We want a pocket quadcopter for children to fly indoors: palm-sized, with its four propellers inside a flat cage so it can bump into walls and furniture and carry on. Plan on 200,000 a year. It flies from our 2.4 GHz handset, should reach across a 20 m hall, and has to hold its height by itself. There's no camera in this one, but kids want it to look as if there is, and they need lights at the front to see which way it's pointing.

Keep it inside 120 mm wide, 100 mm long and 40 mm high, and under 45 g ready to fly. I want 6 minutes of flight per charge, and it should still climb on a half-flat battery. The battery must come out by hand, without tools. It has to plug on to our existing charging lead, which is for a single 3.7 V lithium cell and has two 1 mm pins, 4 mm long, at 2.5 mm pitch. It must take a 20 g landing, and a firm 10 N finger on any control. Dry rooms only, no water. Our repair desk swaps motors and propellers, so it has to open and close again with a small screwdriver.

We have our own toolroom and moulding hall, plus pad printing, ultrasonic welding and an assembly line. Outside we use the usual toy suppliers: board assembly, stamping, turning, springs, die casting, foam and label converting, motors, gears, cells and connectors.

The designer's answer:

**What 6 minutes and 20 g ask for**

The pieces add up to 40.5 g: shell 9.8, frame 6.5, motors 7.2, caps 0.5, propellers 0.9, board with leads and lamps 3.1, battery pack 11.2, screws 1.3. My budget was 37 g, so I size the drives for the heavier sum.

- Hover: the lattice takes about 8% of the thrust (an estimate), so each rotor must give 40.5 / 4 / 0.92 = 11.0 gf.
- Landing: 0.0405 kg × 20 × 9.81 = 7.9 N, taken as 8 N.
- Energy: a 300 mAh cell holds 0.3 × 3.7 = 1.1 Wh. Spread over 6 minutes, that is 11 W.

**Where the battery goes between four rotors**

| Choice | Taken | Alternative | Why it loses |
|---|---|---|---|
| Rotor layout | 44.4 mm along, 61 mm across, with a spine between the pairs | Square of 44.4 mm, pack below | Only 8.4 mm lies between the 36 mm discs, so a 19.4 mm pack would block 5.5 mm of each |
| Drive | Brushed coreless motor, propeller on its shaft | Geared motor and larger propeller | The 100 mm length allows about 41 mm discs, which still hover near 28,000 rpm. A coreless motor reaches that without gears |
| Cage | Two mouldings that are also the airframe | Separate cage clipped over a body | The body would need its own arms and walls, and their mass |
| Closing | Screws from below | Snap hooks round the rim | The repair desk must open it repeatedly |

The rim is drawn round the rotors with 22 mm corners, 105 mm wide. With the dummy lens, the craft is 89.1 mm long. Blade tips clear the nearest screw bosses, beside the spine, by 1.2 mm and the ribs inside the rim by 2.4 mm.

In the spine the pack, apart from its heel in the belly, lies from z = 14.3 to 24.3 mm, and the board 0.3 mm above it. The pack reaches forward under the board to bring the centre of mass near the rotors' middle; I estimate it 0.4 mm behind.

**Lift from a 6 mm motor**

The motor is 6 × 15 mm, 22,000 rpm/V and 0.6 ohm. The estimate for each rotor, to be tested, is 17 gf at 45,000 rpm for 0.7 mN m and 1.7 A.

- Hover speed: 45,000 × √(11.0 / 17) = 36,000 rpm. Torque is 0.7 × (36 / 45)² = 0.45 mN m, against 0.5 rated.
- Full throttle at half charge: about 42,000 rpm after losses in pack and leads. Lift is 4 × 17 × (42 / 45)² × 0.92 = 54 gf, or 1.33 times the weight. Torque is then 0.7 × (42 / 45)² = 0.61 mN m, above the 0.5 rated but within the 0.7 peak. A fresh cell lifts about 1.6 times the weight, which takes 0.7 × 1.6 × 40.5 / (68 × 0.92) = 0.73 mN m. That is over the peak, so the controller's 7 A limit must come down to 6.8 A.
- Bearings: the motor's two sintered bushes guide the shaft. In flight the propeller pulls the rotor up against the lower bush; the end cap takes the push when a propeller is pressed on.

Torque passes through two press fits. The hub's bore is 0.75 ± 0.03 mm on a 0.8 mm shaft, tight only over its top 1.4 mm so that a pinch pulls the propeller off. The can sits in a slotted 5.9 ± 0.04 mm seat. There the reaction is only 0.7 mN m / 3 mm = 0.23 N. Both fits are gauged, because they are closer than ordinary moulded sizes.

**A cage that must not touch its own blades**

The roof rises 9.1 mm from the rim to z = 35.7 mm. Lattice ribs 1.1 mm wide cross over each rotor and midway between them, with tabs that deepen them to 3.3 mm at the crossings. Blade tips pass 3.2 mm under the lowest pads near the rim.

A landing pushes a pod upward. Struts 1.7 mm deep, and a 2.6 mm one for the leads, carry the load to the spine and to the frame's ring, which bears on ribs inside the shell's rim. I estimate that 8 N on two feet leaves 2.2 mm over the blades. A single foot sets the height of rim and roof: 1.5 mm lower, they would leave a gap of 1.7 mm, which 6.5 N closes. At the 45 g limit, 0.045 × 20 × 9.81 = 8.8 N on one foot takes 1.7 × 8.8 / 6.5 = 2.3 mm of the 3.2 mm, and leaves 0.9 mm.

**A button and a latch without springs**

The power button is an 8 mm disc cut from the roof, on a 2.2 mm neck. A pin under it works the switch after 0.05 mm of play and 0.25 mm of travel. A skirt round the pin then stands 0.15 mm above the board, and lands on it under a harder or off-centre press, which spares the neck.

The pack slides in from the tail, up a ramp on to two rails. A tongue moulded in its tray catches a ridge in the belly. Its two-pole socket fits both the board's plug and the charging lead.

**Pieces and how they are made**

At 200,000 a year every plastic piece earns a mould. The large ones are polypropylene: it bends at neck, latch and hooks, and it is light. ABS would add about 16.3 × (1.05 / 0.905 − 1) = 2.6 g to shell and frame.

| Piece | Material | Process | What that asks of the shape |
|---|---|---|---|
| Upper shell | PP | Injection moulding | Hanging ribs drafted downward; one slide for lens and lamp holes |
| Lower frame | PP | Injection moulding | Windows through the belly form undercuts without slides |
| Motor caps, 4 | PP | Injection moulding | Snap loops open from above |
| Propellers, 2 of each hand | PA6 | Injection moulding, gated on the hub | Blades 0.45 mm at the edges, so that they fill |
| Battery tray and lid | PP | Injection moulding | Hooks and their windows formed by the two mould halves |
| Flight board | FR4, 0.8 mm | Etched, placed, reflowed | Surface-mount parts on top |
| Barometer foam, cell cushion | Foam | Die cutting | Flat, with rounded corners |

Bought: motors, cell with protection circuit, connectors, switch, barometer, two 3 mm lamps and fourteen 1.4 × 5 mm tapping screws.

**Leads that never reach the shell**

Each motor's two 0.5 mm leads leave under its cap and lie in a 1.1 mm channel in the widest strut, under a keeper. They rise in a flue walled off from the battery and end in a plug pressed down on to the board. The lamps plug in the same way. The aerial is about 30 mm of wire, close to a quarter wave at 2.4 GHz.

Four motors at 1.7 A draw 6.8 A; the protection circuit trips at 7.5 A and the battery connector carries 9 A. A blocked motor draws 4.3 A, and 4.3 + 3 × 1.7 = 9.4 A would trip the pack. The controller therefore reads the current through a shunt, holds the sum to 7 A, which must become 6.8 A, and stops the motors on a stall.

**Building it open, repairing it open**

1. Slide the motors into their pods, lay the leads and snap on the caps.
2. Press on the propellers.
3. Drop in the lamps, fix the board with two screws and press in six plugs. Everything wired can now be tried in the open frame.
4. Lower the shell and drive twelve screws from below.
5. Fill the tray, snap on its lid and slide the pack in.

For repair, twelve screws free the shell, with no wire attached to it.

**Against the brief**

| Target | Verdict |
|---|---|
| 120 × 100 × 40 mm | Met: 105 × 89.1 × 35.7 mm, which leaves 4.3 mm of height for a longer motor |
| Under 45 g | Met by the sum as drawn: 40.5 g; whether mesh, cell and motor stay within the other 4.5 g is to be checked |
| 6 minutes | Missed: hover takes 4 × 1.1 A × 74% duty = 3.3 A, and 0.3 Ah / 3.3 A = 5.5 minutes at best |
| Climbs at half charge | To be tested; estimated lift is 1.33 times the weight, but at 45 g this motor gives only 54 / 45 = 1.2 times, less what the mesh takes |
| 20 g landing | To be tested on one foot and on two; at 45 g one foot is estimated to take 2.3 mm of the 3.2 mm over the blades |
| Bumps into walls and furniture | To be tested; inside the rim the screw posts stand 2.2 mm off the blades and the ribs 2.4 mm, and how far a bump bends them in must be worked out |
| 10 N press | To be tested; a skirt backs the button, and the pack's lid stops the latch |
| Holds height; 20 m reach | To be tested; barometer and quarter-wave aerial fitted |
| Battery out by hand; charging lead | Met in form: finger latch, and a socket for two 1 mm pins at 2.5 mm pitch. It needs a key against swapped poles, for which we must ask the lead's polarity and housing; the pull, estimated at 5 N, is to be tested |
| Opens and closes with a screwdriver | Met: twelve screws; how often their threads in PP can be reused is to be tested. In a swap 2.75 mm of the can stands out to be gripped, once propeller and cap are off; both pulls are still to be measured |
| Looks like a camera; front lights | Met: moulded lens, two lamps |
| Dry rooms | Met: pods and belly stay open for cooling |
| 200,000 a year | Met by process: moulds, die cutting and machine-placed boards; the line's time for fourteen screws and six plugs a craft is not worked out yet |

Weak spots, all of them open:

- A longer flight needs a bigger cell or larger discs. The brief's limits leave some room for either, and 5.5 minutes is too short. The cell must grow beyond 3.3 A × 0.1 h = 0.33 Ah, by as much as its own mass and a closer mesh add to the current. Near 45 g, hover takes 0.7 × (45 / 4 / 0.92) / 17 = 0.50 mN m, all that the motor is rated for, before that mesh costs any lift: a longer 6 mm motor with a higher rating must come too, and the climb at half charge be worked out again.
- The lattice stops walls, not fingers: its openings pass a 17 mm circle. A closer mesh would block more air. Finger contact needs its own safety assessment before release. The rotors must first be closed in, above and below, by a mesh too fine for a child's finger to reach the blades; its cost in lift is to be measured.
- At 3.5 V the estimated lift falls to 50.5 gf, or 1.25 times the weight. At 45 g that is 1.12 times, before the mesh, so the longer motor must be chosen for this too.
- Both press fits depend on close moulding and gauging. Their grip after warm PP and PA6 have crept needs a test; if it is too weak, seat and bore must be tighter.

The model that follows has neither the mesh, the bigger cell, the longer motor nor the battery socket's key yet. Release waits for all four, for a new sum of the mass, and for their tests: a child's test finger, hover current and lift behind the mesh, a 20 g drop on one foot and a timed flight.

design.py (build123d, millimetres) builds the pieces and their assembly, and ends with product, the parts list, where each made piece names the folder of its shop programs. Part 1 of 2:

FILE: design.py
"""Caged pocket quadcopter. The nose points to -x, the left side to -y, and it stands on its four motor pods."""

import math
from functools import cache

from build123d import *


# Cage: the rim's corners are drawn round the rotors
ROTOR_X, ROTOR_Y, CORNER_R = 22.2, 30.5, 22
HALF_L, HALF_W = ROTOR_X + CORNER_R, ROTOR_Y + CORNER_R
WALL, DEEP_DRAFT, DRAFT = 1.0, 1.0, 0.6
RIM_Z, CROWN_RISE, RIM_ROUND = 26.6, 9.1, 1.2  # high enough over the blades for a landing on one foot
CROWN_Z = RIM_Z + CROWN_RISE
BELLY_Z, BELLY_R, BELLY_T = 12.7, 415, 0.8
SEAM_Z = 22.4

# Windows and lattice
WINDOW_INSET, WINDOW_Y, WINDOW_R = 2.4, 11.3, 12
BORDER_W, BORDER_DEPTH = 1.0, 0.3
RIB_W, RIB_H, RIB_ANGLE = 1.1, 1.2, 55
RIB_XS = (-ROTOR_X, 0, ROTOR_X)
CELL_ROUND_SPINE, CELL_ROUND_CORNER, CELL_ROUND_END, CROSSING_ROUND = 4.5, 2.5, 0.9, 0.4
TAB_L, TAB_W, TAB_H, TAB_ROUND = 14.4, 1.0, 3.3, 1.4
PAD_FROM, PAD_TO, PAD_H = 16, 20, 1.8
STIFFENER_W, STIFFENER_H = 0.9, 0.4

# Spine
SPINE_Y, SPINE_T = 11.15, 0.85
TAIL_FLARE_X, TAIL_FLARE_L, TAIL_Y = 29, 5.5, 12.3
WALL_END_Y = 15.4
HANGER_T = 1.2  # the root of the deep ribs under the roof

# Screws: 1.4 mm thread-forming, pan head
SCREW_D, SCREW_L, SCREW_HEAD_D, SCREW_HEAD_H = 1.4, 5, 2.7, 1.15
PILOT_D, CLEAR_D, SINK_D = 1.1, 1.6, 2.85
POST_D, BOSS_D, BOSS_FLOOR, LOW_BOSS_Z = 3.6, 4.7, 1.0, 18.3
RAIL_SCREW, MID_SCREW = (ROTOR_X / 2, 49.3), (10.6, 12.4)
NOSE_SCREW, TAIL_SCREW = (-41, 15), (41, 12.3)

# Power button
BUTTON_X, BUTTON_D, BUTTON_GAP = 18.5, 8, 0.4
NECK_X, NECK_W = 13.3, 2.2
BUTTON_PIN_D, BUTTON_PLAY, BUTTON_TILT = 1.8, 0.05, 3.5
SKIRT_D, SKIRT_T, SKIRT_GAP = 7.1, 0.9, 0.15

# Nose
LENS_Z, LENS_BOSS_D, LENS_RING_D, LENS_GROOVE_D, LENS_D = 22.4, 12, 9.4, 7.2, 5.2
LENS_PROUD, LENS_SHOULDER, LENS_BLEND = 0.6, 0.8, 2
LAMP_Y, LAMP_Z, LAMP_HOLE_D = 10, 18.1, 3.2
LAMP_D, LAMP_L, LAMP_FLANGE_D, LAMP_FLANGE_T, LAMP_LEG = 3, 5.2, 3.8, 1, 2.5  # T-1 lamp, legs cropped
LAMP_SEAT_X, LAMP_RIB_T, LAMP_PLAY, LAMP_SLOT_W = -37.8, 0.85, 0.05, 1

# Lower frame
FRAME_INSET, RING_W, RING_H = 1.1, 1.6, 1.8
STRUT_W, STRUT_H, GUSSET_R, GUSSET_TOP_R = 1.1, 1.7, 2.2, 0.8
LEAD_STRUT_H, CHANNEL_W, CHANNEL_FLOOR = 2.6, 1.1, 1.0
LEAD_STRUT_W = 2.7  # channel walls thick enough to fill
KEEPER_AT, KEEPER_L, KEEPER_W, KEEPER_T, BEND_R = 10, 1.6, 0.5, 0.7, 2
DUCT_X, DUCT_Y, DUCT_W, DUCT_MOUTH_Z, DUCT_TOP_Z = 13.7, 12.35, 3.0, 17.2, 31.8
FLUE_Y, FLUE_L, FLUE_W, SLIT_W = 11.12, 1.35, 0.9, 0.55
VENT_X, VENT_PITCH_X, VENT_PITCH_Y, VENT_ROWS, VENT_L, VENT_W = -32.4, 6.9, 5.2, 7, 2.8, 0.9
LABEL_X, LABEL_SIZE, LABEL_DEPTH = 19.9, 15, 0.1

# Pods and caps
POD_D, POD_END_D, POD_SHOULDER_R, POD_TOP_Z, POD_FLOOR_Z = 9, 8.6, 2.4, 16.6, 1.7
FOOT_D, FOOT_H, FOOT_DISH_D, FOOT_DISH = 4.8, 0.7, 3.6, 0.2
SLOT_W, SLOT_R, SLOT_TOP_Z, SLOT_DRAFT = 2.3, 2.5, 7.2, 1.5
SEAT_D, SEAT_TOP_Z, SEAT_L, LEDGE_R, GROOVE_R = 5.9, 7.0, 2.5, 2.0, 3.7  # the slotted seat grips the can like a collet
SEAT_BAND = 0.04  # plus or minus on the seat
POD_WALL, POD_RIB_T = 0.85, 0.9
BARB_Z, BARB_W, BARB_H = 14.35, 2.4, 0.3
CAP_D, CAP_H, CAP_T, CAP_HOLE_D, CAP_ROUND = 8.8, 3.7, 0.8, 4.7, 0.7
LOOP_W, LOOP_T, LOOP_BAR, LOOP_RISE, LOOP_PLAY, SNAP_PLAY = 5.2, 0.7, 1.0, 1.7, 0.05, 0.15
BAR_Z = BARB_Z - SNAP_PLAY - POD_TOP_Z

# Coreless motor, size 615
CAN_D, CAN_L, SHAFT_D, SHAFT_OUT, CAN_PLAY = 6, 15, 0.8, 5, 0.15
CAN_Z = POD_TOP_Z + CAP_H - CAP_T - CAN_PLAY - CAN_L

# Propellers: blade rows are radius, chord, and fall from the leading to the trailing edge
PROP_R, HUB_D, HUB_H, HUB_ROUND, HUB_VENT_D, HUB_Z = 18, 4.3, 4.7, 0.9, 0.55, 20.5
HUB_BORE, HUB_DEPTH, HUB_GRIP, HUB_PILOT_D = 0.75, 3.9, 1.4, 0.83
HUB_BAND = 0.03  # plus or minus on the bore
BLADE = [(1.1, 3.4, 2.1), (4.6, 5.1, 2.1), (8.1, 6.2, 2.0), (11.6, 6.8, 1.7), (15.1, 6.9, 1.4), (18.6, 6.3, 1.1)]
BLADE_Z, BLADE_CAMBER, TIP_ROUND = 1.6, 0.06, 2.7
BLADE_T, BLADE_EDGE_T = 0.75, 0.45  # thick enough to fill
# Rotors: x, y, hand (A turns clockwise from above), angle of the blades
ROTORS = {
    "front left": (-ROTOR_X, -ROTOR_Y, "A", 69),
    "front right": (-ROTOR_X, ROTOR_Y, "B", 98),
    "rear right": (ROTOR_X, ROTOR_Y, "A", 88),
    "rear left": (ROTOR_X, -ROTOR_Y, "B", 103),
}

# Battery pack
PACK_W, PACK_TOP_Z, PACK_PLAY = 19.4, 24.3, 0.2
HEEL_X, HEEL_STEP_X, HEEL_NARROW_W, HEEL_ROUND, HEEL_T = 31.1, 37.2, 11.6, 1.2, 1.45
LATCH_W, LATCH_GAP, LATCH_ROOT_X, LATCH_DISH_W, LATCH_DISH_L, LATCH_DISH = 6.1, 0.4, 36.4, 9.6, 6.6, 0.3
GRIP_D, GRIP_PITCH = 0.8, 1.4
PACK_X, PACK_Z, PACK_T, PACK_CHAMFER = -23.2, 14.3, 0.75, 0.7
LID_T, LID_LIP, LID_CHAMFER = 0.7, 0.6, 0.4
HOOK_XS, HOOK_W, HOOK_T, HOOK_BARB, HOOK_Z, HOOK_PLAY = (-20.2, 27, 34.8), 3, 0.7, 0.45, 16.9, 0.05
CATCH_X, CATCH_L, CATCH_H, CATCH_PLAY, LATCH_TILT = 27.8, 1.7, 0.5, 0.3, 5
CELL_L, CELL_W, CELL_H, CELL_PLAY = 38, 17, 7, 0.35  # the pouch may come 0.5 longer and wider, and 0.3 thicker
CUSHION_W, CUSHION_H, CUSHION_T, CUSHION_GAP, LID_RIB_Y = 13, 5, 2, 1.45, 4
GUARD_T, GUARD_W, GUARD_H = 1.4, 12, 4.5
POLE_ROOM, POLE_FOLD, POLE_W, POLE_T, POLE_PITCH = 1.55, 1.8, 3, 0.15, 7
SOCKET_L, SOCKET_W, SOCKET_H, SOCKET_NOSE_W, SOCKET_FLOAT = 4, 6.4, 3, 5, 0.2
PIN_Z, PIN_D, PIN_PITCH, PIN_L = 21.7, 1, 2.5, 4
PLUG_L, PLUG_W = 3.6, 6
RAIL_W, RAIL_RAMP, RAIL_LAND, KERB_H, GUIDE_Y, STOP_T, STOP_H = 1.5, 3, 0.55, 1.2, 5.5, 0.8, 3

# Flight board: it lies on the lower frame, close over the battery
BOARD_X0, BOARD_X1, BOARD_W, BOARD_T, BOARD_ROUND = -35.2, 30.5, 18, 0.8, 1.5
BOARD_Z = PACK_TOP_Z + PACK_PLAY + 0.1
BOARD_TOP_Z = BOARD_Z + BOARD_T
BOARD_SCREWS, BOARD_POST_D = [(-30, -6.9), (-30, 6.9)], 3.2
EAR_X, EAR_L, EAR_Y, EAR_ROUND, EAR_PLAY, PILLAR_T = 12.6, 3.3, 10.6, 0.5, 0.15, 0.95
SWITCH_L, SWITCH_W, SWITCH_H, STEM_D, STEM_H, STEM_TRAVEL = 3, 2.5, 1.2, 1.5, 0.4, 0.25
BARO_AT, BARO_L, BARO_W, BARO_H = (12.4, 0), 2.5, 2, 0.95
FOAM_SIZE, FOAM_T, FOAM_ROUND = 4, 3, 0.5
PLUG_X = PACK_X - PACK_PLAY - PLUG_L / 2
AERIAL_PAD, AERIAL_X, AERIAL_RISE = (-18.2, -1.2), -38.4, 2.2

# Leads, and their two-pole connectors of the Pico-EZmate pattern, 1.2 mm pitch, whose plug is pressed in from above
LEAD_D = 0.5
LEAD_BEND = 3.3 * LEAD_D
JACK_L, JACK_W, JACK_H, JACK_WALL, JACK_FLOOR, JACK_PITCH = 4.5, 4.2, 1.35, 0.5, 0.25, 1.2
MATED_H, ENTRY_Z, ENTRY_W, KEY_SIZE, JACK_GRIP = 1.55, 0.9, 2.2, 0.6, 0.04
MOTOR_JACK, LAMP_JACK, ARCH_RISE, LAMP_RISER_X = (17.6, 5.8), (-34.2, 2.65), 1.8, -37

SIDES = (-1, 1)
ON_BASE = (Align.CENTER, Align.CENTER, Align.MIN)
LEAD_ANGLE = 180 + RIB_ANGLE  # from the rear right pod to its duct


def tan(degrees):
    return math.tan(math.radians(degrees))


def crown_z(x, y):
    """Height of the top skin: a pillow that rises from the rim."""
    return RIM_Z + CROWN_RISE * (1 - (y / HALF_W) ** 2) * (1 - (x / HALF_L) ** 4)


def belly_z(y):
    return BELLY_Z + BELLY_R - math.sqrt(BELLY_R**2 - y**2)


def both_sides(x, y):
    return [(x, side * y) for side in SIDES]


def four_corners(x, y):
    return both_sides(-x, y) + both_sides(x, y)


def toward(angle, length, start=(0, 0)):
    return (start[0] + length * math.cos(math.radians(angle)), start[1] + length * math.sin(math.radians(angle)))


def near(vertices, *places):
    """The vertex that lies nearest to each place."""
    return [vertices.sort_by_distance((*place, 0))[0] for place in places]


LOW_SCREWS = four_corners(*RAIL_SCREW) + both_sides(*NOSE_SCREW) + both_sides(*TAIL_SCREW)
CAGE_SCREWS = [(x, y, LOW_BOSS_Z) for x, y in LOW_SCREWS] + [(x, y, SEAM_Z) for x, y in four_corners(*MID_SCREW)]
DUCT_BEND = (DUCT_X, ROTOR_Y - (ROTOR_X - DUCT_X) * tan(RIB_ANGLE))
KEEPER = toward(LEAD_ANGLE, KEEPER_AT, (ROTOR_X, ROTOR_Y))
KEEPER_Z = belly_z(KEEPER[1]) + LEAD_STRUT_H - KEEPER_T - 0.1
BAY_HALF_W = PACK_W / 2 + PACK_PLAY
LID_Z = PACK_TOP_Z - LID_T
BUTTON_AXIS_X = NECK_X + 0.3
LAMP_RIB_XS = (LAMP_SEAT_X - LAMP_FLANGE_T - LAMP_PLAY - LAMP_RIB_T / 2, LAMP_SEAT_X + LAMP_PLAY + LAMP_RIB_T / 2)
# Lead sockets: x and y of the mouth, and the angle at which the leads enter
MOTOR_JACKS = [(math.copysign(MOTOR_JACK[0], x), math.copysign(MOTOR_JACK[1], y), 0 if x > 0 else 180) for x, y, _, _ in ROTORS.values()]
LAMP_JACKS = [(x, y, 0) for x, y in both_sides(*LAMP_JACK)]


# ---------------------------------------------------------------- bodies and sketches that the mouldings share


def drafted(sketch, root_z, tip_z, angle=DRAFT):
    """The sketch as a prism that narrows by the draft from its root to its tip, upward or downward."""
    with BuildPart() as prism:
        for face in sketch.faces():
            extrude(face if face.normal_at().Z > 0 else -face, amount=abs(tip_z - root_z), taper=angle)
        if tip_z < root_z:
            mirror(about=Plane.XY, mode=Mode.REPLACE)
    return prism.part.moved(Pos(0, 0, root_z))


def prism(sketch, low_z, high_z):
    with BuildPart() as body:
        extrude(sketch.moved(Pos(0, 0, low_z)), amount=high_z - low_z, dir=(0, 0, 1))
    return body.part


def discs(diameter, places):
    with BuildSketch() as sketch:
        with Locations(*places):
            Circle(diameter / 2)
    return sketch.sketch


def patches(length, width, places, angle=0):
    with BuildSketch() as sketch:
        with Locations(*places):
            Rectangle(length, width, rotation=angle)
    return sketch.sketch


def in_four_corners(body):
    """A body of the rear right quarter, and its three mirror images."""
    pair = [body, body.mirror(Plane.XZ)]
    return pair + [half.mirror(Plane.YZ) for half in pair]


@cache
def under_crown(drop=0, shorter=0):
    """All that lies under the top skin, lowered by drop: one Bezier patch, quartic along and quadratic across."""
    reach_x, reach_y = HALF_L + 2, HALF_W + 2
    along = [1 - (-1) ** i * (reach_x / (HALF_L - shorter)) ** 4 for i in range(5)]
    across = [1 - (-1) ** j * (reach_y / HALF_W) ** 2 for j in range(3)]
    poles = [[(reach_x * (i / 2 - 1), reach_y * (j - 1), RIM_Z - drop + CROWN_RISE * a * b) for j, b in enumerate(across)] for i, a in enumerate(along)]
    with BuildPart() as body:
        extrude(Face.make_bezier_surface(poles), amount=CROWN_Z, dir=(0, 0, -1))
    return body.part


@cache
def under_belly(lift=0):
    """All that lies under the belly's arc, raised by lift."""
    reach = HALF_W + 20
    with BuildPart() as body:
        with BuildSketch(Plane.YZ):
            with BuildLine():
                arc = ThreePointArc((-reach, belly_z(reach) + lift), (0, BELLY_Z + lift), (reach, belly_z(reach) + lift))
                Polyline(arc @ 1, (reach, -20), (-reach, -20), arc @ 0)
            make_face()
        extrude(amount=reach, both=True)
    return body.part


def on_belly(sketch, high, low=0):
    """The sketch as a layer that follows the belly's arc."""
    with BuildPart() as layer:
        add(prism(sketch, BELLY_Z - 2, SEAM_Z))
        add(under_belly(high), mode=Mode.INTERSECT)
        add(under_belly(low), mode=Mode.SUBTRACT)
    return layer.part


def outline(inset=0):
    with BuildSketch() as sketch:
        RectangleRounded(2 * (HALF_L - inset), 2 * (HALF_W - inset), CORNER_R - inset)
    return sketch.sketch


def inside_rim(inset=0):
    return drafted(outline(inset), BELLY_Z - 0.5, CROWN_Z + 1, DEEP_DRAFT)


def windows(grow=0):
    x, inner, outer = HALF_L - WINDOW_INSET + grow, WINDOW_Y - grow, HALF_W - WINDOW_INSET + grow
    with BuildSketch() as sketch:
        Polygon((-x, inner), (x, inner), (x, outer), (-x, outer), align=None)
        fillet(near(sketch.vertices(), (-x, outer), (x, outer)), CORNER_R - WINDOW_INSET + grow)
        fillet(near(sketch.vertices(), (-x, inner), (x, inner)), WINDOW_R + grow)
        mirror(about=Plane.XZ)
    return sketch.sketch


def bays(grow=0):
    """The two rotor bays below the windows: round at the nose, nearly square at the tail."""
    grow += WINDOW_Y - SPINE_Y
    x, inner, outer = HALF_L - WINDOW_INSET + grow, WINDOW_Y - grow, HALF_W - WINDOW_INSET + grow
    tail = inner + TAIL_Y - SPINE_Y
    with BuildSketch() as sketch:
        Polygon((-x, inner), (TAIL_FLARE_X, inner), (TAIL_FLARE_X + TAIL_FLARE_L, tail), (x, tail), (x, outer), (-x, outer), align=None)
        fillet(near(sketch.vertices(), (-x, outer), (x, outer)), CORNER_R - WINDOW_INSET + grow)
        fillet(near(sketch.vertices(), (-x, inner), (TAIL_FLARE_X, inner), (TAIL_FLARE_X + TAIL_FLARE_L, tail)), WINDOW_R + grow)
        mirror(about=Plane.XZ)
    return sketch.sketch


@cache
def spine_walls(inward=0.05, outward=0.05):
    """The walls in plan at their root, thickened toward the spine's middle and toward the rotors."""
    with BuildSketch() as sketch:
        add(bays(SPINE_T + inward))
        add(bays(-outward), mode=Mode.SUBTRACT)
        with Locations((TAIL_SCREW[0], 0)):
            Rectangle(2 * HALF_L, 2 * WALL_END_Y, align=(Align.MAX, Align.CENTER), mode=Mode.INTERSECT)
    return sketch.sketch


def diagonals(width):
    """Three crosses in each window: over both rotors and midway between them."""
    with BuildSketch() as sketch:
        with Locations(*[(x, ROTOR_Y) for x in RIB_XS]):
            for side in SIDES:
                Rectangle(2 * (ROTOR_Y - WINDOW_Y / 2), width, rotation=side * RIB_ANGLE)
        mirror(about=Plane.XZ)
    return sketch.sketch


def openings(room, width):
    """What the diagonals leave open of a room; the small triangles at the screws stay filled."""
    with BuildSketch() as sketch:
        add(room)
        add(diagonals(width), mode=Mode.SUBTRACT)
    return [face for face in sketch.faces() if face.area > 30]


@cache
def lattice_cells():
    with BuildSketch() as sketch:
        add(openings(windows(), RIB_W))
        at_spine = [v for v in sketch.vertices() if abs(v.Y) < WINDOW_Y + 0.01 and abs(v.X) < ROTOR_X]
        fillet(at_spine, CELL_ROUND_SPINE)
        for side, angle, reach, radius in ((1, RIB_ANGLE, CORNER_R - WINDOW_INSET, CELL_ROUND_CORNER), (-1, -RIB_ANGLE, CORNER_R, CELL_ROUND_END)):
            x, y = toward(angle, reach, (ROTOR_X, ROTOR_Y))
            fillet([v for v in sketch.vertices() if math.dist((abs(v.X), abs(v.Y)), (x, y)) < 1.2], radius)
        crossings = [(0, ROTOR_Y), (ROTOR_X, ROTOR_Y), *[(ROTOR_X / 2, ROTOR_Y + side * ROTOR_X / 2 * tan(RIB_ANGLE)) for side in SIDES]]
        fillet([v for v in sketch.vertices() if any(math.dist((abs(v.X), abs(v.Y)), at) < RIB_W for at in crossings)], CROSSING_ROUND)
    return sketch.sketch


def rib_tab(x, y, angle, start, end, depth, radius):
    """A blade under the rib that passes through x, y; its lower edge follows the crown."""
    tops = [crown_z(*toward(angle, s, (x, y))) - BORDER_DEPTH for s in (start, end)]
    with BuildPart() as tab:
        with BuildSketch(Plane((x, y, 0), x_dir=(*toward(angle, 1), 0), z_dir=(*toward(angle - 90, 1), 0))) as side:
            Polygon((start, tops[0] - depth), (end, tops[1] - depth), (end, tops[1] - RIB_H / 2), (start, tops[0] - RIB_H / 2), align=None)
            fillet(near(side.vertices(), (start, tops[0] - depth), (end, tops[1] - depth)), radius)
        extrude(amount=TAB_W / 2, both=True)
    return tab.part


def duct_covers():
    """The bulges in the spine's walls, from each screw post to past the leads."""
    from_x, to_x, from_y = MID_SCREW[0], DUCT_X + DUCT_W / 2, SPINE_Y - SPINE_T / 2
    return patches(to_x - from_x, DUCT_Y - from_y, four_corners((from_x + to_x) / 2, (from_y + DUCT_Y) / 2))


def ears(grow=0):
    """Where the board's four ears lie, on the frame's pillars and in pockets of the shell's walls."""
    return patches(EAR_L + 2 * grow, 4 + 2 * grow, four_corners(EAR_X, EAR_Y - 2))


def pilot(x, y, z, depth, way):
    """A screw's hole, which cores its post out; it runs up from z, or down."""
    mouth_r = PILOT_D / 2 + SCREW_L / 2 * tan(DEEP_DRAFT)
    with BuildPart() as hole:
        with Locations(Plane((x, y, z), z_dir=(0, 0, way))):
            Cone(mouth_r, mouth_r - depth * tan(DEEP_DRAFT), depth, align=ON_BASE)
    return hole.part


def heel(grow=0):
    """The part of the battery that shows in the belly, open toward the tail."""
    front, step, narrow, wide = HEEL_X - grow, HEEL_STEP_X - grow, HEEL_NARROW_W / 2 + grow, PACK_W / 2 + grow
    with BuildSketch() as sketch:
        half = [(front, narrow), (step, narrow), (step, wide), (HALF_L + 2, wide)]
        Polygon(*[(x, -y) for x, y in half], *reversed(half), align=None)
        fillet(near(sketch.vertices(), *both_sides(step, narrow)), HEEL_ROUND - grow)
        fillet(near(sketch.vertices(), *both_sides(front, narrow), *both_sides(step, wide)), max(HEEL_ROUND + grow, 0.3))
    return sketch.sketch


# ---------------------------------------------------------------- upper shell


def lens_boss():
    """The dummy camera: a drafted barrel with a ring and a domed lens on its face."""
    face_x, ring_r, groove_r = -HALF_L - 0.1, LENS_RING_D / 2, LENS_GROOVE_D / 2
    with BuildPart() as boss:
        with BuildSketch(Plane.XY.offset(LENS_Z)) as half:
            with BuildLine():
                Polyline((face_x - LENS_PROUD, 0), (face_x + 6, 0), (face_x + 6, LENS_BOSS_D / 2 + 0.4), (face_x + 0.5, LENS_BOSS_D / 2), (face_x, ring_r))
                ThreePointArc((face_x, ring_r), (face_x - LENS_PROUD / 2, (ring_r + groove_r) / 2), (face_x, groove_r))
                Line((face_x, groove_r), (face_x, LENS_D / 2))
                TangentArc((face_x - LENS_PROUD, 0), (face_x, LENS_D / 2), tangent=(0, 1))
            make_face()
            fillet(near(half.vertices(), (face_x + 0.5, LENS_BOSS_D / 2)), LENS_SHOULDER)
        revolve(axis=Axis((0, 0, LENS_Z), (1, 0, 0)))
    return boss.part.rotate(Axis((0, 0, LENS_Z), (1, 0, 0)), -90)


def lamp_bores():
    with BuildPart() as bores:
        with BuildSketch(Plane.YZ.offset(1.8 * WALL - HALF_L)):
            with Locations(*[(side * LAMP_Y, LAMP_Z) for side in SIDES]):
                Circle(LAMP_HOLE_D / 2)
        extrude(amount=-10)
    return bores.part


def tail_opening():
    return drafted(patches(6, 2 * BAY_HALF_W + 0.2, [(HALF_L, 0)]), BELLY_Z - 1, PACK_TOP_Z + PACK_PLAY)


def button_underside():
    """A pin works the switch, at 3.3 N. Under a hard or off-centre press the skirt round it lands on the board, and spares the neck"""
    root_z = crown_z(BUTTON_X, 0) - WALL * 0.7
    with BuildPart() as underside:
        add(drafted(discs(SKIRT_D, [(BUTTON_X, 0)]), root_z, BOARD_TOP_Z))
        add(drafted(discs(SKIRT_D - 2 * SKIRT_T + 0.15, [(BUTTON_X, 0)]), BOARD_TOP_Z, root_z), mode=Mode.SUBTRACT)
        split(bisect_by=Plane((BUTTON_AXIS_X, 0, BOARD_TOP_Z + SKIRT_GAP), z_dir=(-tan(BUTTON_TILT), 0, 1)))
        add(drafted(discs(BUTTON_PIN_D, [(BUTTON_X, 0)]), root_z, BOARD_TOP_Z + SWITCH_H + STEM_H + BUTTON_PLAY, 1.5 * DEEP_DRAFT))
    return underside.part


def shell_fittings():
    """All that hangs from the roof: spine walls, ducts, posts and ribs."""
    with BuildSketch() as rim_posts:
        add(discs(POST_D, LOW_SCREWS))
        add(patches(POST_D - 0.8, 2.6, four_corners(RAIL_SCREW[0], RAIL_SCREW[1] + 1.3)))
        add(patches(2.6, POST_D - 0.8, both_sides(NOSE_SCREW[0] - 1.3, NOSE_SCREW[1]) + both_sides(TAIL_SCREW[0] + 1.3, TAIL_SCREW[1])))
    with BuildPart() as fittings:
        add(drafted(spine_walls(0.25), CROWN_Z, SEAM_Z))
        add(drafted(duct_covers(), CROWN_Z, SEAM_Z))
        add(drafted(discs(POST_D, four_corners(*MID_SCREW)), CROWN_Z, SEAM_Z, DEEP_DRAFT))
        add(drafted(rim_posts.sketch, CROWN_Z - 3, LOW_BOSS_Z, DEEP_DRAFT))
        # Ribs inside the rim, on which the frame's ring bears in a landing
        add(drafted(patches(2 * STIFFENER_H + 0.3, STIFFENER_W + 0.2, four_corners(HALF_L - FRAME_INSET, ROTOR_Y)), CROWN_Z - 5, belly_z(ROTOR_Y + STIFFENER_W / 2) + RING_H))
        add(drafted(patches(STIFFENER_W + 0.2, 2 * STIFFENER_H + 0.3, four_corners(ROTOR_X, HALF_W - FRAME_INSET)), CROWN_Z - 5, belly_z(HALF_W - FRAME_INSET) + RING_H))
        # Ribs that hold the board's ears on their pillars, and the lamps in their cradles
        add(drafted(patches(HANGER_T, 1.8, four_corners(EAR_X - WALL, EAR_Y - 0.8)), CROWN_Z, BOARD_TOP_Z))
        add(drafted(patches(HANGER_T, LAMP_D - 0.4, both_sides(LAMP_RIB_XS[0] - (HANGER_T - LAMP_RIB_T) / 2, LAMP_Y)), CROWN_Z - 4, LAMP_Z + LAMP_D / 2 + LAMP_PLAY))
        # Two unbroken guides hold the battery down from the opening to the board, whose underside leads it on
        guide_from, guide_to = BOARD_X1 + 0.4, HALF_L - WALL / 2
        add(drafted(patches(guide_to - guide_from, HANGER_T, both_sides((guide_from + guide_to) / 2, GUIDE_Y)), CROWN_Z - 2, PACK_TOP_Z + PACK_PLAY))
        # Pockets for the pillars and ears, and grooves that close over the motor leads
        add(drafted(ears(EAR_PLAY + 0.05), SEAM_Z - 1, BOARD_TOP_Z), mode=Mode.SUBTRACT)
        add(drafted(patches(FLUE_L, FLUE_W + 2, four_corners(DUCT_X, FLUE_Y - 1.05)), SEAM_Z - 1, DUCT_TOP_Z), mode=Mode.SUBTRACT)
        add(under_crown(WALL * 0.6), mode=Mode.INTERSECT)
    return fittings.part


@cache
def make_upper_shell():
    with BuildPart() as room:
        add(inside_rim(WALL))
        add(under_crown(WALL, 0.4), mode=Mode.INTERSECT)
        add(prism(windows(BORDER_W + 0.6), RIM_Z - 3, CROWN_Z) - under_crown(BORDER_DEPTH + RIB_H), mode=Mode.SUBTRACT)
    with BuildSketch() as keyhole:
        with Locations((BUTTON_X, 0)):
            Circle(BUTTON_D / 2 + BUTTON_GAP)
        with Locations((NECK_X, 0)):
            Rectangle(BUTTON_D / 2, NECK_W + 2 * BUTTON_GAP, align=(Align.MIN, Align.CENTER))
        with Locations((BUTTON_X, 0)):
            Circle(BUTTON_D / 2, mode=Mode.SUBTRACT)
        with Locations((NECK_X, 0)):
            Rectangle(BUTTON_D, NECK_W, mode=Mode.SUBTRACT)
        fillet(keyhole.vertices().group_by(Axis.X)[0], 0.15)
    with BuildPart() as shell:
        # Skin
        add(inside_rim())
        add(under_crown(), mode=Mode.INTERSECT)
        fillet(shell.faces().sort_by(Axis.Z)[-1].edges(), RIM_ROUND)
        add(under_belly(), mode=Mode.SUBTRACT)
        add(lens_boss())
        fillet(shell.edges(Select.NEW), LENS_BLEND)
        add(room.part, mode=Mode.SUBTRACT)
        # Windows: a sunk border and the lattice, with tabs under its crossings
        add(prism(windows(BORDER_W), RIM_Z - 3, CROWN_Z + 1) - under_crown(BORDER_DEPTH), mode=Mode.SUBTRACT)
        add(prism(lattice_cells(), RIM_Z - 3, CROWN_Z + 1), mode=Mode.SUBTRACT)
        add([rib_tab(x, y, side * RIB_ANGLE, -TAB_L / 2, TAB_L / 2, TAB_H, TAB_ROUND) for x in RIB_XS for y in (-ROTOR_Y, ROTOR_Y) for side in SIDES])
        add(in_four_corners(rib_tab(ROTOR_X, ROTOR_Y, RIB_ANGLE, PAD_FROM, PAD_TO, PAD_H, 0.3)))
        # Button on its neck; the slot ends round, so that it starts no crack
        add(prism(keyhole.sketch, CROWN_Z - 3, CROWN_Z + 1), mode=Mode.SUBTRACT)
        add(button_underside())
        add(shell_fittings())
        # Pilots, lamp holes and the battery's opening
        add([pilot(x, y, z, crown_z(x, y) - WALL - BORDER_DEPTH - z, 1) for x, y, z in CAGE_SCREWS], mode=Mode.SUBTRACT)
        add(lamp_bores(), mode=Mode.SUBTRACT)
        add(tail_opening(), mode=Mode.SUBTRACT)
    return shell.part


# ---------------------------------------------------------------- lower frame


def radial_plane(angle):
    """An upright plane through a pod's axis; its x runs outward at that angle."""
    return Plane((0, 0, 0), x_dir=(*toward(angle, 1), 0), z_dir=(*toward(angle - 90, 1), 0))


def pod_slots():
    """Three cooling slots, open from below; the first lies in line with the leads."""
    top_w = SLOT_W - 2 * SLOT_TOP_Z * tan(SLOT_DRAFT)
    with BuildPart() as slot:
        with BuildSketch(Plane.YZ) as front:
            Polygon((-SLOT_W / 2, -1), (SLOT_W / 2, -1), (top_w / 2, SLOT_TOP_Z), (-top_w / 2, SLOT_TOP_Z), align=None)
            fillet(front.vertices().group_by(Axis.Y)[-1], 0.85)
        extrude(amount=POD_D)
        with BuildSketch(Plane.XY.offset(-1)):
            with Locations((SLOT_R + POD_D / 4, 0)):
                RectangleRounded(POD_D / 2, SLOT_W + 0.2, 0.9)
        extrude(amount=SLOT_TOP_Z + 2, taper=SLOT_DRAFT, mode=Mode.INTERSECT)
    return [slot.part.rotate(Axis.Z, LEAD_ANGLE + turn) for turn in (0, 120, 240)]


def pod_bore():
    """The room for the can, which stands on three ledges in its seat, between three ribs; the leads pass under and beside it"""
    floor_r = SEAT_D / 2 - (SEAT_TOP_Z - SEAT_L - POD_FLOOR_Z) * tan(1.5 * DEEP_DRAFT)
    mouth_r = POD_D / 2 - POD_WALL
    with BuildPart() as bore:
        with BuildSketch(Plane.XZ) as half:
            Polygon((0, POD_FLOOR_Z), (floor_r, POD_FLOOR_Z), (SEAT_D / 2, SEAT_TOP_Z - SEAT_L), (SEAT_D / 2, SEAT_TOP_Z), (mouth_r - 0.12, SEAT_TOP_Z + 1.2),
                    (mouth_r, POD_TOP_Z), (0, POD_TOP_Z), align=None)
            fillet(near(half.vertices(), (floor_r, POD_FLOOR_Z)), 0.8)
        revolve(axis=Axis.Z)
        with BuildSketch(Plane.XY.offset(POD_FLOOR_Z)):
            with PolarLocations(LEDGE_R + 1, 3, LEAD_ANGLE + 60):
                Rectangle(2, POD_RIB_T)
        extrude(amount=CAN_Z - POD_FLOOR_Z, taper=DEEP_DRAFT, mode=Mode.SUBTRACT)
        with BuildSketch(Plane.XY.offset(SEAT_TOP_Z)):
            with PolarLocations(CAN_D / 2 + 1.02, 3, LEAD_ANGLE + 60):
                Rectangle(2, POD_RIB_T)
        extrude(amount=POD_TOP_Z - SEAT_TOP_Z - 0.6, taper=DRAFT, mode=Mode.SUBTRACT)
        add(drafted(patches(2, CHANNEL_W + 0.2, [toward(LEAD_ANGLE, GROOVE_R - 0.9)], LEAD_ANGLE), POD_TOP_Z, SLOT_TOP_Z - 1))
    return bore.part


def gusset(angle, width, radii):
    """Blends a strut into its pod: a negative radius from below, a positive one from above. Its sides are drafted both ways."""
    wall_r = POD_D / 2 - 0.25
    z = belly_z(toward(angle, wall_r + GUSSET_R / 2, (0, ROTOR_Y))[1])
    with BuildPart() as web:
        with BuildSketch(radial_plane(angle)):
            for radius in radii:
                face_z, size = z + (0.2 if radius < 0 else STRUT_H - 0.15), abs(radius)
                with Locations((wall_r - 0.3, face_z + radius / 2 - math.copysign(0.15, radius))):
                    Rectangle(size + 0.3, size + 0.3, align=(Align.MIN, Align.CENTER))
                with Locations((wall_r + size, face_z + radius)):
                    Circle(size + 0.02, mode=Mode.SUBTRACT)
        extrude(amount=width / 2, both=True)
        with BuildSketch(radial_plane(angle + 90)):
            root, tip, parting_z = width / 2 - 0.02, width / 2 - 0.17, z + BELLY_T / 2
            Polygon((tip, parting_z - 4), (root, parting_z), (tip, parting_z + 4), (-tip, parting_z + 4), (-root, parting_z), (-tip, parting_z - 4), align=None)
        extrude(amount=POD_D, mode=Mode.INTERSECT)
    return web.part


def pod():
    """The rear right pod about its own axis."""
    with BuildPart() as body:
        with BuildSketch(Plane.XZ) as half:
            Polygon((0, FOOT_DISH), (FOOT_DISH_D / 2 - FOOT_DISH, FOOT_DISH), (FOOT_DISH_D / 2, 0), (FOOT_D / 2 - 0.1, 0), (FOOT_D / 2, FOOT_H),
                    (POD_END_D / 2, FOOT_H + 0.7), (POD_D / 2, BARB_Z), (POD_D / 2 - 0.03, POD_TOP_Z), (0, POD_TOP_Z), align=None)
            fillet(near(half.vertices(), (POD_END_D / 2, FOOT_H + 0.7)), POD_SHOULDER_R)
        revolve(axis=Axis.Z)
        # Two barbs for the cap, with a long lead-in
        with BuildPart():
            with BuildSketch(Plane.XZ):
                Polygon((0, BARB_Z), (POD_D / 2 + BARB_H, BARB_Z), (POD_D / 2 + BARB_H, BARB_Z + 0.4), (POD_D / 2 - 0.1, POD_TOP_Z - 0.2), (0, POD_TOP_Z - 0.2), align=None)
            revolve(axis=Axis.Z)
            Box(2 * POD_D, BARB_W, POD_TOP_Z, align=ON_BASE, mode=Mode.INTERSECT)
        add([gusset(angle, STRUT_W, (-GUSSET_R, GUSSET_TOP_R)) for angle in (RIB_ANGLE, -RIB_ANGLE, 180 - RIB_ANGLE)])
        add(gusset(LEAD_ANGLE, LEAD_STRUT_W, (-GUSSET_R,)))
        add(pod_bore(), mode=Mode.SUBTRACT)
        add(pod_slots(), mode=Mode.SUBTRACT)
    return body.part


def lead_ways(width, start_r, end_y):
    """The leads' ways in plan: down the strut, then square to the spine."""
    start = toward(LEAD_ANGLE, start_r, (ROTOR_X, ROTOR_Y))
    left, right = [
        [toward(LEAD_ANGLE + 90, half, start), (DUCT_X + half, DUCT_BEND[1] - half * tan((90 - RIB_ANGLE) / 2)), (DUCT_X + half, end_y)]
        for half in (width / 2, -width / 2)
    ]
    with BuildSketch() as sketch:
        Polygon(*right, *reversed(left), align=None)
        fillet(near(sketch.vertices(), left[1]), BEND_R - width / 2)
        fillet(near(sketch.vertices(), right[1]), BEND_R + width / 2)
        mirror(about=Plane.XZ)
        mirror(about=Plane.YZ)
    return sketch.sketch


def strut_webs():
    """Past the leads' bend each wide strut runs straight on into its screw boss."""
    to_boss = math.dist(MID_SCREW, (ROTOR_X, ROTOR_Y)) - BOSS_D / 4
    edge = [toward(LEAD_ANGLE - 90, LEAD_STRUT_W / 2, toward(LEAD_ANGLE, s, (ROTOR_X, ROTOR_Y))) for s in (KEEPER_AT, to_boss)]
    with BuildSketch() as sketch:
        Polygon(*edge, (DUCT_X, MID_SCREW[1]), DUCT_BEND, align=None)
        mirror(about=Plane.XZ)
        mirror(about=Plane.YZ)
    return sketch.sketch


def keeper_plan(root=0, grow=0):
    """The keeper reaches over the channel from one wall, and root into that wall."""
    return patches(KEEPER_L + 2 * grow, KEEPER_W + root + grow, [toward(LEAD_ANGLE + 90, (CHANNEL_W - KEEPER_W + root - grow) / 2, KEEPER)], LEAD_ANGLE)


def duct_windows():
    """Holes in the belly through which the mould forms the mouths of the ducts."""
    plan = patches(CHANNEL_W + 0.15, DUCT_Y - SPINE_Y + 0.3, four_corners(DUCT_X, (DUCT_Y + SPINE_Y) / 2 + 0.05))
    return drafted(plan, BELLY_Z - 1, DUCT_MOUTH_Z)


def screw_sinks():
    """Counterbores that widen toward the belly."""
    with BuildPart() as sinks:
        for x, y, z in CAGE_SCREWS:
            depth = z - BOSS_FLOOR - belly_z(y) + 0.5
            with Locations((x, y, z - BOSS_FLOOR - depth)):
                Cone(SINK_D / 2 + depth * tan(DRAFT), SINK_D / 2, depth, align=ON_BASE)
    return sinks.part


def motor_arms():
    """The four pods, each with the strut whose channel carries its leads under one keeper."""
    with BuildPart() as arms:
        add(on_belly(lead_ways(LEAD_STRUT_W, GROOVE_R + 0.3, SPINE_Y - 0.3) + strut_webs(), LEAD_STRUT_H))
        add(in_four_corners(pod().moved(Pos(ROTOR_X, ROTOR_Y))))
        add(on_belly(lead_ways(CHANNEL_W, GROOVE_R - 0.5, SPINE_Y), POD_TOP_Z - BELLY_Z, CHANNEL_FLOOR), mode=Mode.SUBTRACT)
        add(in_four_corners(prism(keeper_plan(0.3), KEEPER_Z, KEEPER_Z + KEEPER_T)))
        add(in_four_corners(prism(keeper_plan(0, 0.1), BELLY_Z - 1, KEEPER_Z)), mode=Mode.SUBTRACT)
    return arms.part


def flues():
    """The leads rise behind the board's pillars, walled off from the battery. They are pressed in through a slit beside the boss, plug and all"""
    with BuildPart() as ways:
        add(drafted(patches(FLUE_L, FLUE_W, four_corners(DUCT_X, FLUE_Y)), SEAM_Z + 0.1, BELLY_Z + BELLY_T + 0.3))
        add(drafted(patches(SLIT_W, 2, four_corners(DUCT_X - (FLUE_L - SLIT_W) / 2, FLUE_Y + 1)), SEAM_Z + 0.1, DUCT_MOUTH_Z - 0.5))
    return ways.part


def battery_ways():
    """Two rails with kerbs, which open out toward the tail, and the end stop from wall to wall"""
    front_x, tail_x, wall_y = PACK_X - STOP_T, HEEL_STEP_X - PACK_PLAY, SPINE_Y - SPINE_T / 2
    rail_y = BAY_HALF_W - RAIL_W
    with BuildSketch() as kerbs:
        add(spine_walls(SPINE_Y - SPINE_T - BAY_HALF_W + 0.05, -SPINE_T / 2))
        add(patches(tail_x - front_x - 1, HALF_W, [((front_x + tail_x - 1) / 2, 0)]), mode=Mode.INTERSECT)
    with BuildPart() as ways:
        add(prism(patches(tail_x - front_x, wall_y - rail_y, both_sides((front_x + tail_x) / 2, (rail_y + wall_y) / 2)), BELLY_Z, PACK_Z))
        add(drafted(kerbs.sketch, BELLY_Z, PACK_Z + KERB_H))
        add(drafted(patches(STOP_T, 2 * wall_y, [(PACK_X - STOP_T / 2 + 0.05, 0)]), BELLY_Z, PACK_Z + STOP_H))
    return ways.part


def bay_mouth():
    """The belly's edge and the rails' ends are one ramp, which lifts a battery that is started low"""
    edge_x, land_z = HEEL_STEP_X - PACK_PLAY, BELLY_Z + RAIL_LAND
    with BuildPart() as ramp:
        with BuildSketch(Plane.XZ):
            Polygon((edge_x, land_z), (TAIL_SCREW[0], land_z), (TAIL_SCREW[0], PACK_Z), (edge_x - RAIL_RAMP, PACK_Z), align=None)
        extrude(amount=BAY_HALF_W, both=True)
    return ramp.part


def lamp_cradles():
    """Each lamp's flange drops between two ribs: the front one carries its body, and a slot in the rear one keys its legs"""
    inner_y, top_z = LAMP_Y - LAMP_D / 2 - 1, LAMP_Z + LAMP_D / 3
    with BuildSketch() as plan:
        add(patches(LAMP_RIB_T, WALL_END_Y - inner_y, [(x, (inner_y + WALL_END_Y) / 2) for x in LAMP_RIB_XS]))
        add(bays(SPINE_T / 2), mode=Mode.SUBTRACT)
    with BuildPart() as cradles:
        add(drafted(plan.sketch, BELLY_Z, top_z))
        for x, width, floor_z in zip(LAMP_RIB_XS, (LAMP_D + LAMP_PLAY, LAMP_SLOT_W), (LAMP_Z - LAMP_D / 2, LAMP_Z - LAMP_D / 2 - 0.2)):
            with BuildSketch(Plane.YZ.offset(x)):
                with Locations((LAMP_Y, floor_z + LAMP_D)):
                    SlotOverall(2 * LAMP_D, width, rotation=90)
            extrude(amount=LAMP_RIB_T, both=True, mode=Mode.SUBTRACT)
        mirror(about=Plane.XZ)
    return cradles.part


@cache
def make_lower_frame():
    with BuildSketch() as belly:
        add(outline())
        add(bays(), mode=Mode.SUBTRACT)
    with BuildSketch() as ring:
        add(outline())
        add(outline(FRAME_INSET + RING_W), mode=Mode.SUBTRACT)
    with BuildSketch() as struts:
        add(bays(0.2))
        add(lead_ways(LEAD_STRUT_W - 0.4, 0, SPINE_Y - 1), mode=Mode.SUBTRACT)
        add(openings(struts.sketch, STRUT_W), mode=Mode.SUBTRACT)
        add(discs(POD_D - 1, four_corners(ROTOR_X, ROTOR_Y)), mode=Mode.SUBTRACT)
        fillet([v for v in struts.vertices() if math.dist((v.X, abs(v.Y)), (0, ROTOR_Y)) < STRUT_W], CROSSING_ROUND)
    with BuildSketch() as vents:
        for row in range(VENT_ROWS):
            with Locations((VENT_X + row * VENT_PITCH_X, 0)):
                with GridLocations(0, VENT_PITCH_Y, 1, 3 + row % 2):
                    SlotOverall(VENT_L, VENT_W)
    with BuildPart() as spine:
        add(drafted(spine_walls(), BELLY_Z - 0.5, SEAM_Z))
        add(lamp_cradles())
        add(drafted(discs(POST_D + 0.3, both_sides(*NOSE_SCREW) + both_sides(*TAIL_SCREW)), SEAM_Z + 1, LOW_BOSS_Z, DEEP_DRAFT), mode=Mode.SUBTRACT)
        add(drafted(duct_covers(), BELLY_Z, SEAM_Z))
        add([drafted(discs(BOSS_D, [(x, y)]), BELLY_Z - 0.5, z) for x, y, z in CAGE_SCREWS])
        add(battery_ways())
        # Four pillars and two screw posts carry the board
        add(drafted(patches(EAR_L + 0.2, PILLAR_T, four_corners(EAR_X, BAY_HALF_W + PILLAR_T / 2 - 0.03)), BELLY_Z, BOARD_Z))
        add(drafted(discs(BOARD_POST_D, BOARD_SCREWS), BELLY_Z, BOARD_Z))
        add(under_belly(), mode=Mode.SUBTRACT)
    with BuildPart() as frame:
        add(on_belly(belly.sketch, BELLY_T))
        add(on_belly(ring.sketch, RING_H))
        add(on_belly(struts.sketch, STRUT_H))
        add(spine.part)
        add(inside_rim(FRAME_INSET), mode=Mode.INTERSECT)
        # Pods, and the ducts that take their leads up the spine's walls
        add(motor_arms())
        add(flues(), mode=Mode.SUBTRACT)
        add(duct_windows(), mode=Mode.SUBTRACT)
        # Ridge for the battery's latch, ramped toward the tail
        with BuildSketch(Plane.XZ):
            floor_z = BELLY_Z + BELLY_T
            Polygon((CATCH_X, floor_z - 0.3), (CATCH_X + CATCH_L + 0.7, floor_z - 0.3), (CATCH_X + 0.7, floor_z + CATCH_H + 0.1), (CATCH_X, floor_z + CATCH_H + 0.1), align=None)
        extrude(amount=LATCH_W / 2, both=True)
        # Belly: vents, label field, the battery's notch and the screws
        add(prism(vents.sketch, BELLY_Z - 1, PACK_Z - 0.3), mode=Mode.SUBTRACT)
        add(on_belly(patches(LABEL_SIZE, LABEL_SIZE, [(LABEL_X, 0)]), LABEL_DEPTH, -1), mode=Mode.SUBTRACT)
        add(prism(heel(PACK_PLAY), BELLY_Z - 1, SEAM_Z), mode=Mode.SUBTRACT)
        add(bay_mouth(), mode=Mode.SUBTRACT)
        add([pilot(x, y, BOARD_Z, SCREW_L + 1, -1) for x, y in BOARD_SCREWS], mode=Mode.SUBTRACT)
        add(screw_sinks(), mode=Mode.SUBTRACT)
        with Locations(*CAGE_SCREWS):
            Cylinder(CLEAR_D / 2, 3 * BOSS_FLOOR, mode=Mode.SUBTRACT)
    return frame.part

# ---------------------------------------------------------------- rotors


@cache
def make_motor_cap():
    """Stands on the pod's top at z = 0; its two loops hang over the barbs."""
    inner_r = POD_D / 2 + LOOP_PLAY
    outer_r = inner_r + LOOP_T
    with BuildPart() as loops:
        with BuildSketch(Plane.XZ):
            Polygon((inner_r + 0.25, BAR_Z - LOOP_BAR), (outer_r, BAR_Z - LOOP_BAR), (outer_r - 0.05, 0.4), (CAP_D / 2 - 0.2, LOOP_RISE),
                    (CAP_D / 2 - 0.2, 0), (inner_r, 0), (inner_r, BAR_Z - LOOP_BAR + 0.45), align=None)
        revolve(axis=Axis.Z)
        Box(2 * POD_D, LOOP_W, 3 * CAP_H, mode=Mode.INTERSECT)
        with Locations((0, 0, BAR_Z)):
            Box(2 * POD_D, BARB_W + 0.3, 2 * CAP_H, align=ON_BASE, mode=Mode.SUBTRACT)
    with BuildPart() as cap:
        with BuildSketch(Plane.XZ) as half:
            bore_r, top_r = CAN_D / 2 + 0.03, CAP_D / 2 - CAP_H * tan(1.5)
            Polygon((bore_r + 0.3, 0), (CAP_D / 2, 0), (top_r, CAP_H), (CAP_HOLE_D / 2, CAP_H), (CAP_HOLE_D / 2, CAP_H - CAP_T), (bore_r, CAP_H - CAP_T), (bore_r + 0.03, 0.3), align=None)
            fillet(near(half.vertices(), (top_r, CAP_H)), CAP_ROUND)
        revolve(axis=Axis.Z)
        add(loops.part)
    return cap.part


def blade_plane(radius):
    """Across the blade: x runs from the leading to the trailing edge, and y is up."""
    return Plane((radius, 0, BLADE_Z), x_dir=(0, 1, 0), z_dir=(1, 0, 0))


@cache
def blade():
    """One blade of hand A along +x: cambered sections, lofted, with a rounded tip."""
    with BuildPart() as body:
        for radius, chord, fall in BLADE:
            with BuildSketch(blade_plane(radius)):
                with BuildLine():
                    top, under = [
                        ThreePointArc((-chord / 2, (fall + side * BLADE_EDGE_T) / 2), (0, chord * BLADE_CAMBER + side * BLADE_T / 2), (chord / 2, (side * BLADE_EDGE_T - fall) / 2))
                        for side in (1, -1)
                    ]
                    Line(top @ 0, under @ 0)
                    Line(top @ 1, under @ 1)
                make_face()
        loft()
        with BuildSketch() as plan:
            Circle(PROP_R)
            Rectangle(2 * PROP_R + 1, BLADE[-2][1] + 0.3, mode=Mode.INTERSECT)
            fillet(plan.vertices().filter_by(lambda v: abs(v.Y) > 1), TIP_ROUND)
        extrude(amount=HUB_H, mode=Mode.INTERSECT)
    return body.part


@cache
def make_propeller_a():
    """Turns clockwise seen from above. Its bore guides the smooth 0.8 mm shaft, and only its top end is 0.05 tight, so that a pinch pulls it off."""
    with BuildPart() as propeller:
        with BuildSketch(Plane.XZ) as half:
            top_r = HUB_D / 2 - HUB_H * tan(DRAFT)
            Polygon((0, 0), (HUB_D / 2, 0), (top_r, HUB_H), (0, HUB_H), align=None)
            fillet(near(half.vertices(), (top_r, HUB_H)), HUB_ROUND)
        revolve(axis=Axis.Z)
        with PolarLocations(0, 2):
            add(blade())
        Cylinder(HUB_BORE / 2, HUB_DEPTH, align=ON_BASE, mode=Mode.SUBTRACT)
        Cylinder(HUB_PILOT_D / 2, HUB_DEPTH - HUB_GRIP, align=ON_BASE, mode=Mode.SUBTRACT)
        Cylinder(HUB_VENT_D / 2, HUB_H, align=ON_BASE, mode=Mode.SUBTRACT)
        Cone(HUB_PILOT_D / 2 + 0.3, HUB_PILOT_D / 2, 0.3, align=ON_BASE, mode=Mode.SUBTRACT)
    return propeller.part


@cache
def make_propeller_b():
    """Turns anticlockwise."""
    with BuildPart() as propeller:
        add(make_propeller_a())
        mirror(about=Plane.XZ, mode=Mode.REPLACE)
    return propeller.part


def make_motor_stator():
    """Bought: can, end cap with its brushes, and the magnet on its sleeve with two sintered bushes. The inside is"""
    can_t, end_cap, magnet_r, magnet_z, bush_l = 0.3, 1.2, 2.0, 4.2, 1.5
    bush_r, can_r = SHAFT_D / 2 + 0.02, CAN_D / 2
    with BuildPart() as stator:
        with BuildSketch(Plane.XZ) as half:
            Polygon((0, 0), (can_r, 0), (can_r, CAN_L), (bush_r, CAN_L), (bush_r, CAN_L - bush_l), (bush_r + 0.3, CAN_L - bush_l), (bush_r + 0.3, magnet_z + bush_l),
                    (bush_r, magnet_z + bush_l), (bush_r, magnet_z), (magnet_r, magnet_z), (magnet_r, CAN_L - bush_l), (magnet_r / 2, CAN_L - bush_l), (magnet_r / 2, CAN_L - 2 * can_t),
                    (can_r - can_t, CAN_L - 2 * can_t), (can_r - can_t, end_cap), (0, end_cap), align=None)
            chamfer(near(half.vertices(), (can_r, 0), (can_r, CAN_L)), 0.2)
        revolve(axis=Axis.Z)
        with Locations(*[(side * 1.1, 0, end_cap) for side in SIDES]):
            Box(0.5, 2, 1.2, align=ON_BASE)
    return stator.part


def make_motor_rotor():
    """Bought with the stator: shaft, commutator and the self-supporting cup winding. The inside is"""
    thrust_z, commutator_r, disc_z, winding_r, winding_t = 1.22, 0.8, 3.0, 2.55, 0.4
    shaft_r, tip_z = SHAFT_D / 2, CAN_L + SHAFT_OUT
    with BuildPart() as rotor:
        with BuildSketch(Plane.XZ) as half:
            Polygon((0, thrust_z), (shaft_r, thrust_z), (commutator_r, thrust_z + 0.4), (commutator_r, disc_z), (winding_r, disc_z), (winding_r, CAN_L - 1), (winding_r - winding_t, CAN_L - 1),
                    (winding_r - winding_t, disc_z + 1.1), (shaft_r, disc_z + 1.1), (shaft_r, tip_z), (0, tip_z), align=None)
            chamfer(near(half.vertices(), (shaft_r, tip_z)), 0.1)
        revolve(axis=Axis.Z)
    return rotor.part


# ---------------------------------------------------------------- battery


def behind_tail(inset=0):
    """All that lies behind the rim's leaning tail face, moved forward by inset."""
    with BuildPart() as body:
        with BuildSketch(Plane.XZ):
            foot, head = (HALF_L - inset, BELLY_Z - 0.5), (HALF_L - inset - (CROWN_Z - BELLY_Z + 0.5) * tan(DEEP_DRAFT), CROWN_Z)
            Polygon(foot, (foot[0], 0), (HALF_L + 30, 0), (HALF_L + 30, CROWN_Z), head, align=None)
        extrude(amount=30, both=True)
    return body.part


def pack_plan(inset=0, tail_x=HALF_L + 1):
    with BuildSketch() as sketch:
        with Locations((PACK_X + inset, 0)):
            Rectangle(tail_x - PACK_X - inset, PACK_W - 2 * inset, align=(Align.MIN, Align.CENTER))
        fillet(sketch.vertices().group_by(Axis.X)[0], max(1.2 - inset, 0.3))
    return sketch.sketch


LID_END_X = HALF_L - 0.2 - PACK_T - 0.1
SOCKET_X = PACK_X + PACK_T
GUARD_X = SOCKET_X + SOCKET_L + GUARD_T / 2
CELL_X = GUARD_X + GUARD_T / 2 + POLE_ROOM + CELL_L / 2
CELL_END_X = CELL_X + CELL_L / 2
FLOOR_Z = PACK_Z + PACK_T
HOOK_Y = PACK_W / 2 - PACK_T - 0.15
BARB_X = CATCH_X - CATCH_PLAY
TONGUE_X = BARB_X - CATCH_L
LATCH_AXIS_X = LATCH_ROOT_X - LATCH_GAP / 2
CRADLE_Z = PIN_Z - SOCKET_H / 2 - SOCKET_FLOAT


def nose_bevel(inset, size):
    """The wedge that comes off the lower edge of the pack's nose, as its lead-in."""
    x, z = PACK_X + inset + 0.1, PACK_Z + inset
    with BuildPart() as wedge:
        with BuildSketch(Plane.XZ):
            Polygon((x - 1, z - 1), (x + size + 1, z - 1), (x - 1, z + size + 1), align=None)
        extrude(amount=PACK_W, both=True)
    return wedge.part


def hook_places(y):
    return [place for x in HOOK_XS for place in both_sides(x, y)]


def hook_windows():
    """Notches in the tray's walls, open below, under whose tops the lid's barbs catch."""
    return drafted(patches(HOOK_W + 0.3, 2, hook_places(HOOK_Y + 0.9)), PACK_Z - 1, HOOK_Z + HOOK_PLAY)


def hook_notches():
    """Notches in the lid's edges, through which the mould forms the tops of its barbs."""
    return drafted(patches(HOOK_W + 0.3, 2, hook_places(HOOK_Y + 0.92)), LID_T + 0.1, HOOK_Z - LID_Z)


def cell_stop(x, thick, from_y, to_y, top_z):
    """A rib across the tray, with a lead-in on both faces."""
    top = thick / 2 - (top_z - FLOOR_Z) * tan(DRAFT)
    with BuildPart() as rib:
        with BuildSketch(Plane.XZ.offset(-from_y)) as side:
            Polygon((x - thick / 2, FLOOR_Z - 0.1), (x + thick / 2, FLOOR_Z - 0.1), (x + top, top_z), (x - top, top_z), align=None)
            chamfer(side.vertices().group_by(Axis.Y)[-1], thick / 4)
        extrude(amount=from_y - to_y)
        add(drafted(patches(2 * thick, to_y - from_y, [(x, (from_y + to_y) / 2)]), FLOOR_Z - 0.2, top_z + 0.1), mode=Mode.INTERSECT)
    return rib.part
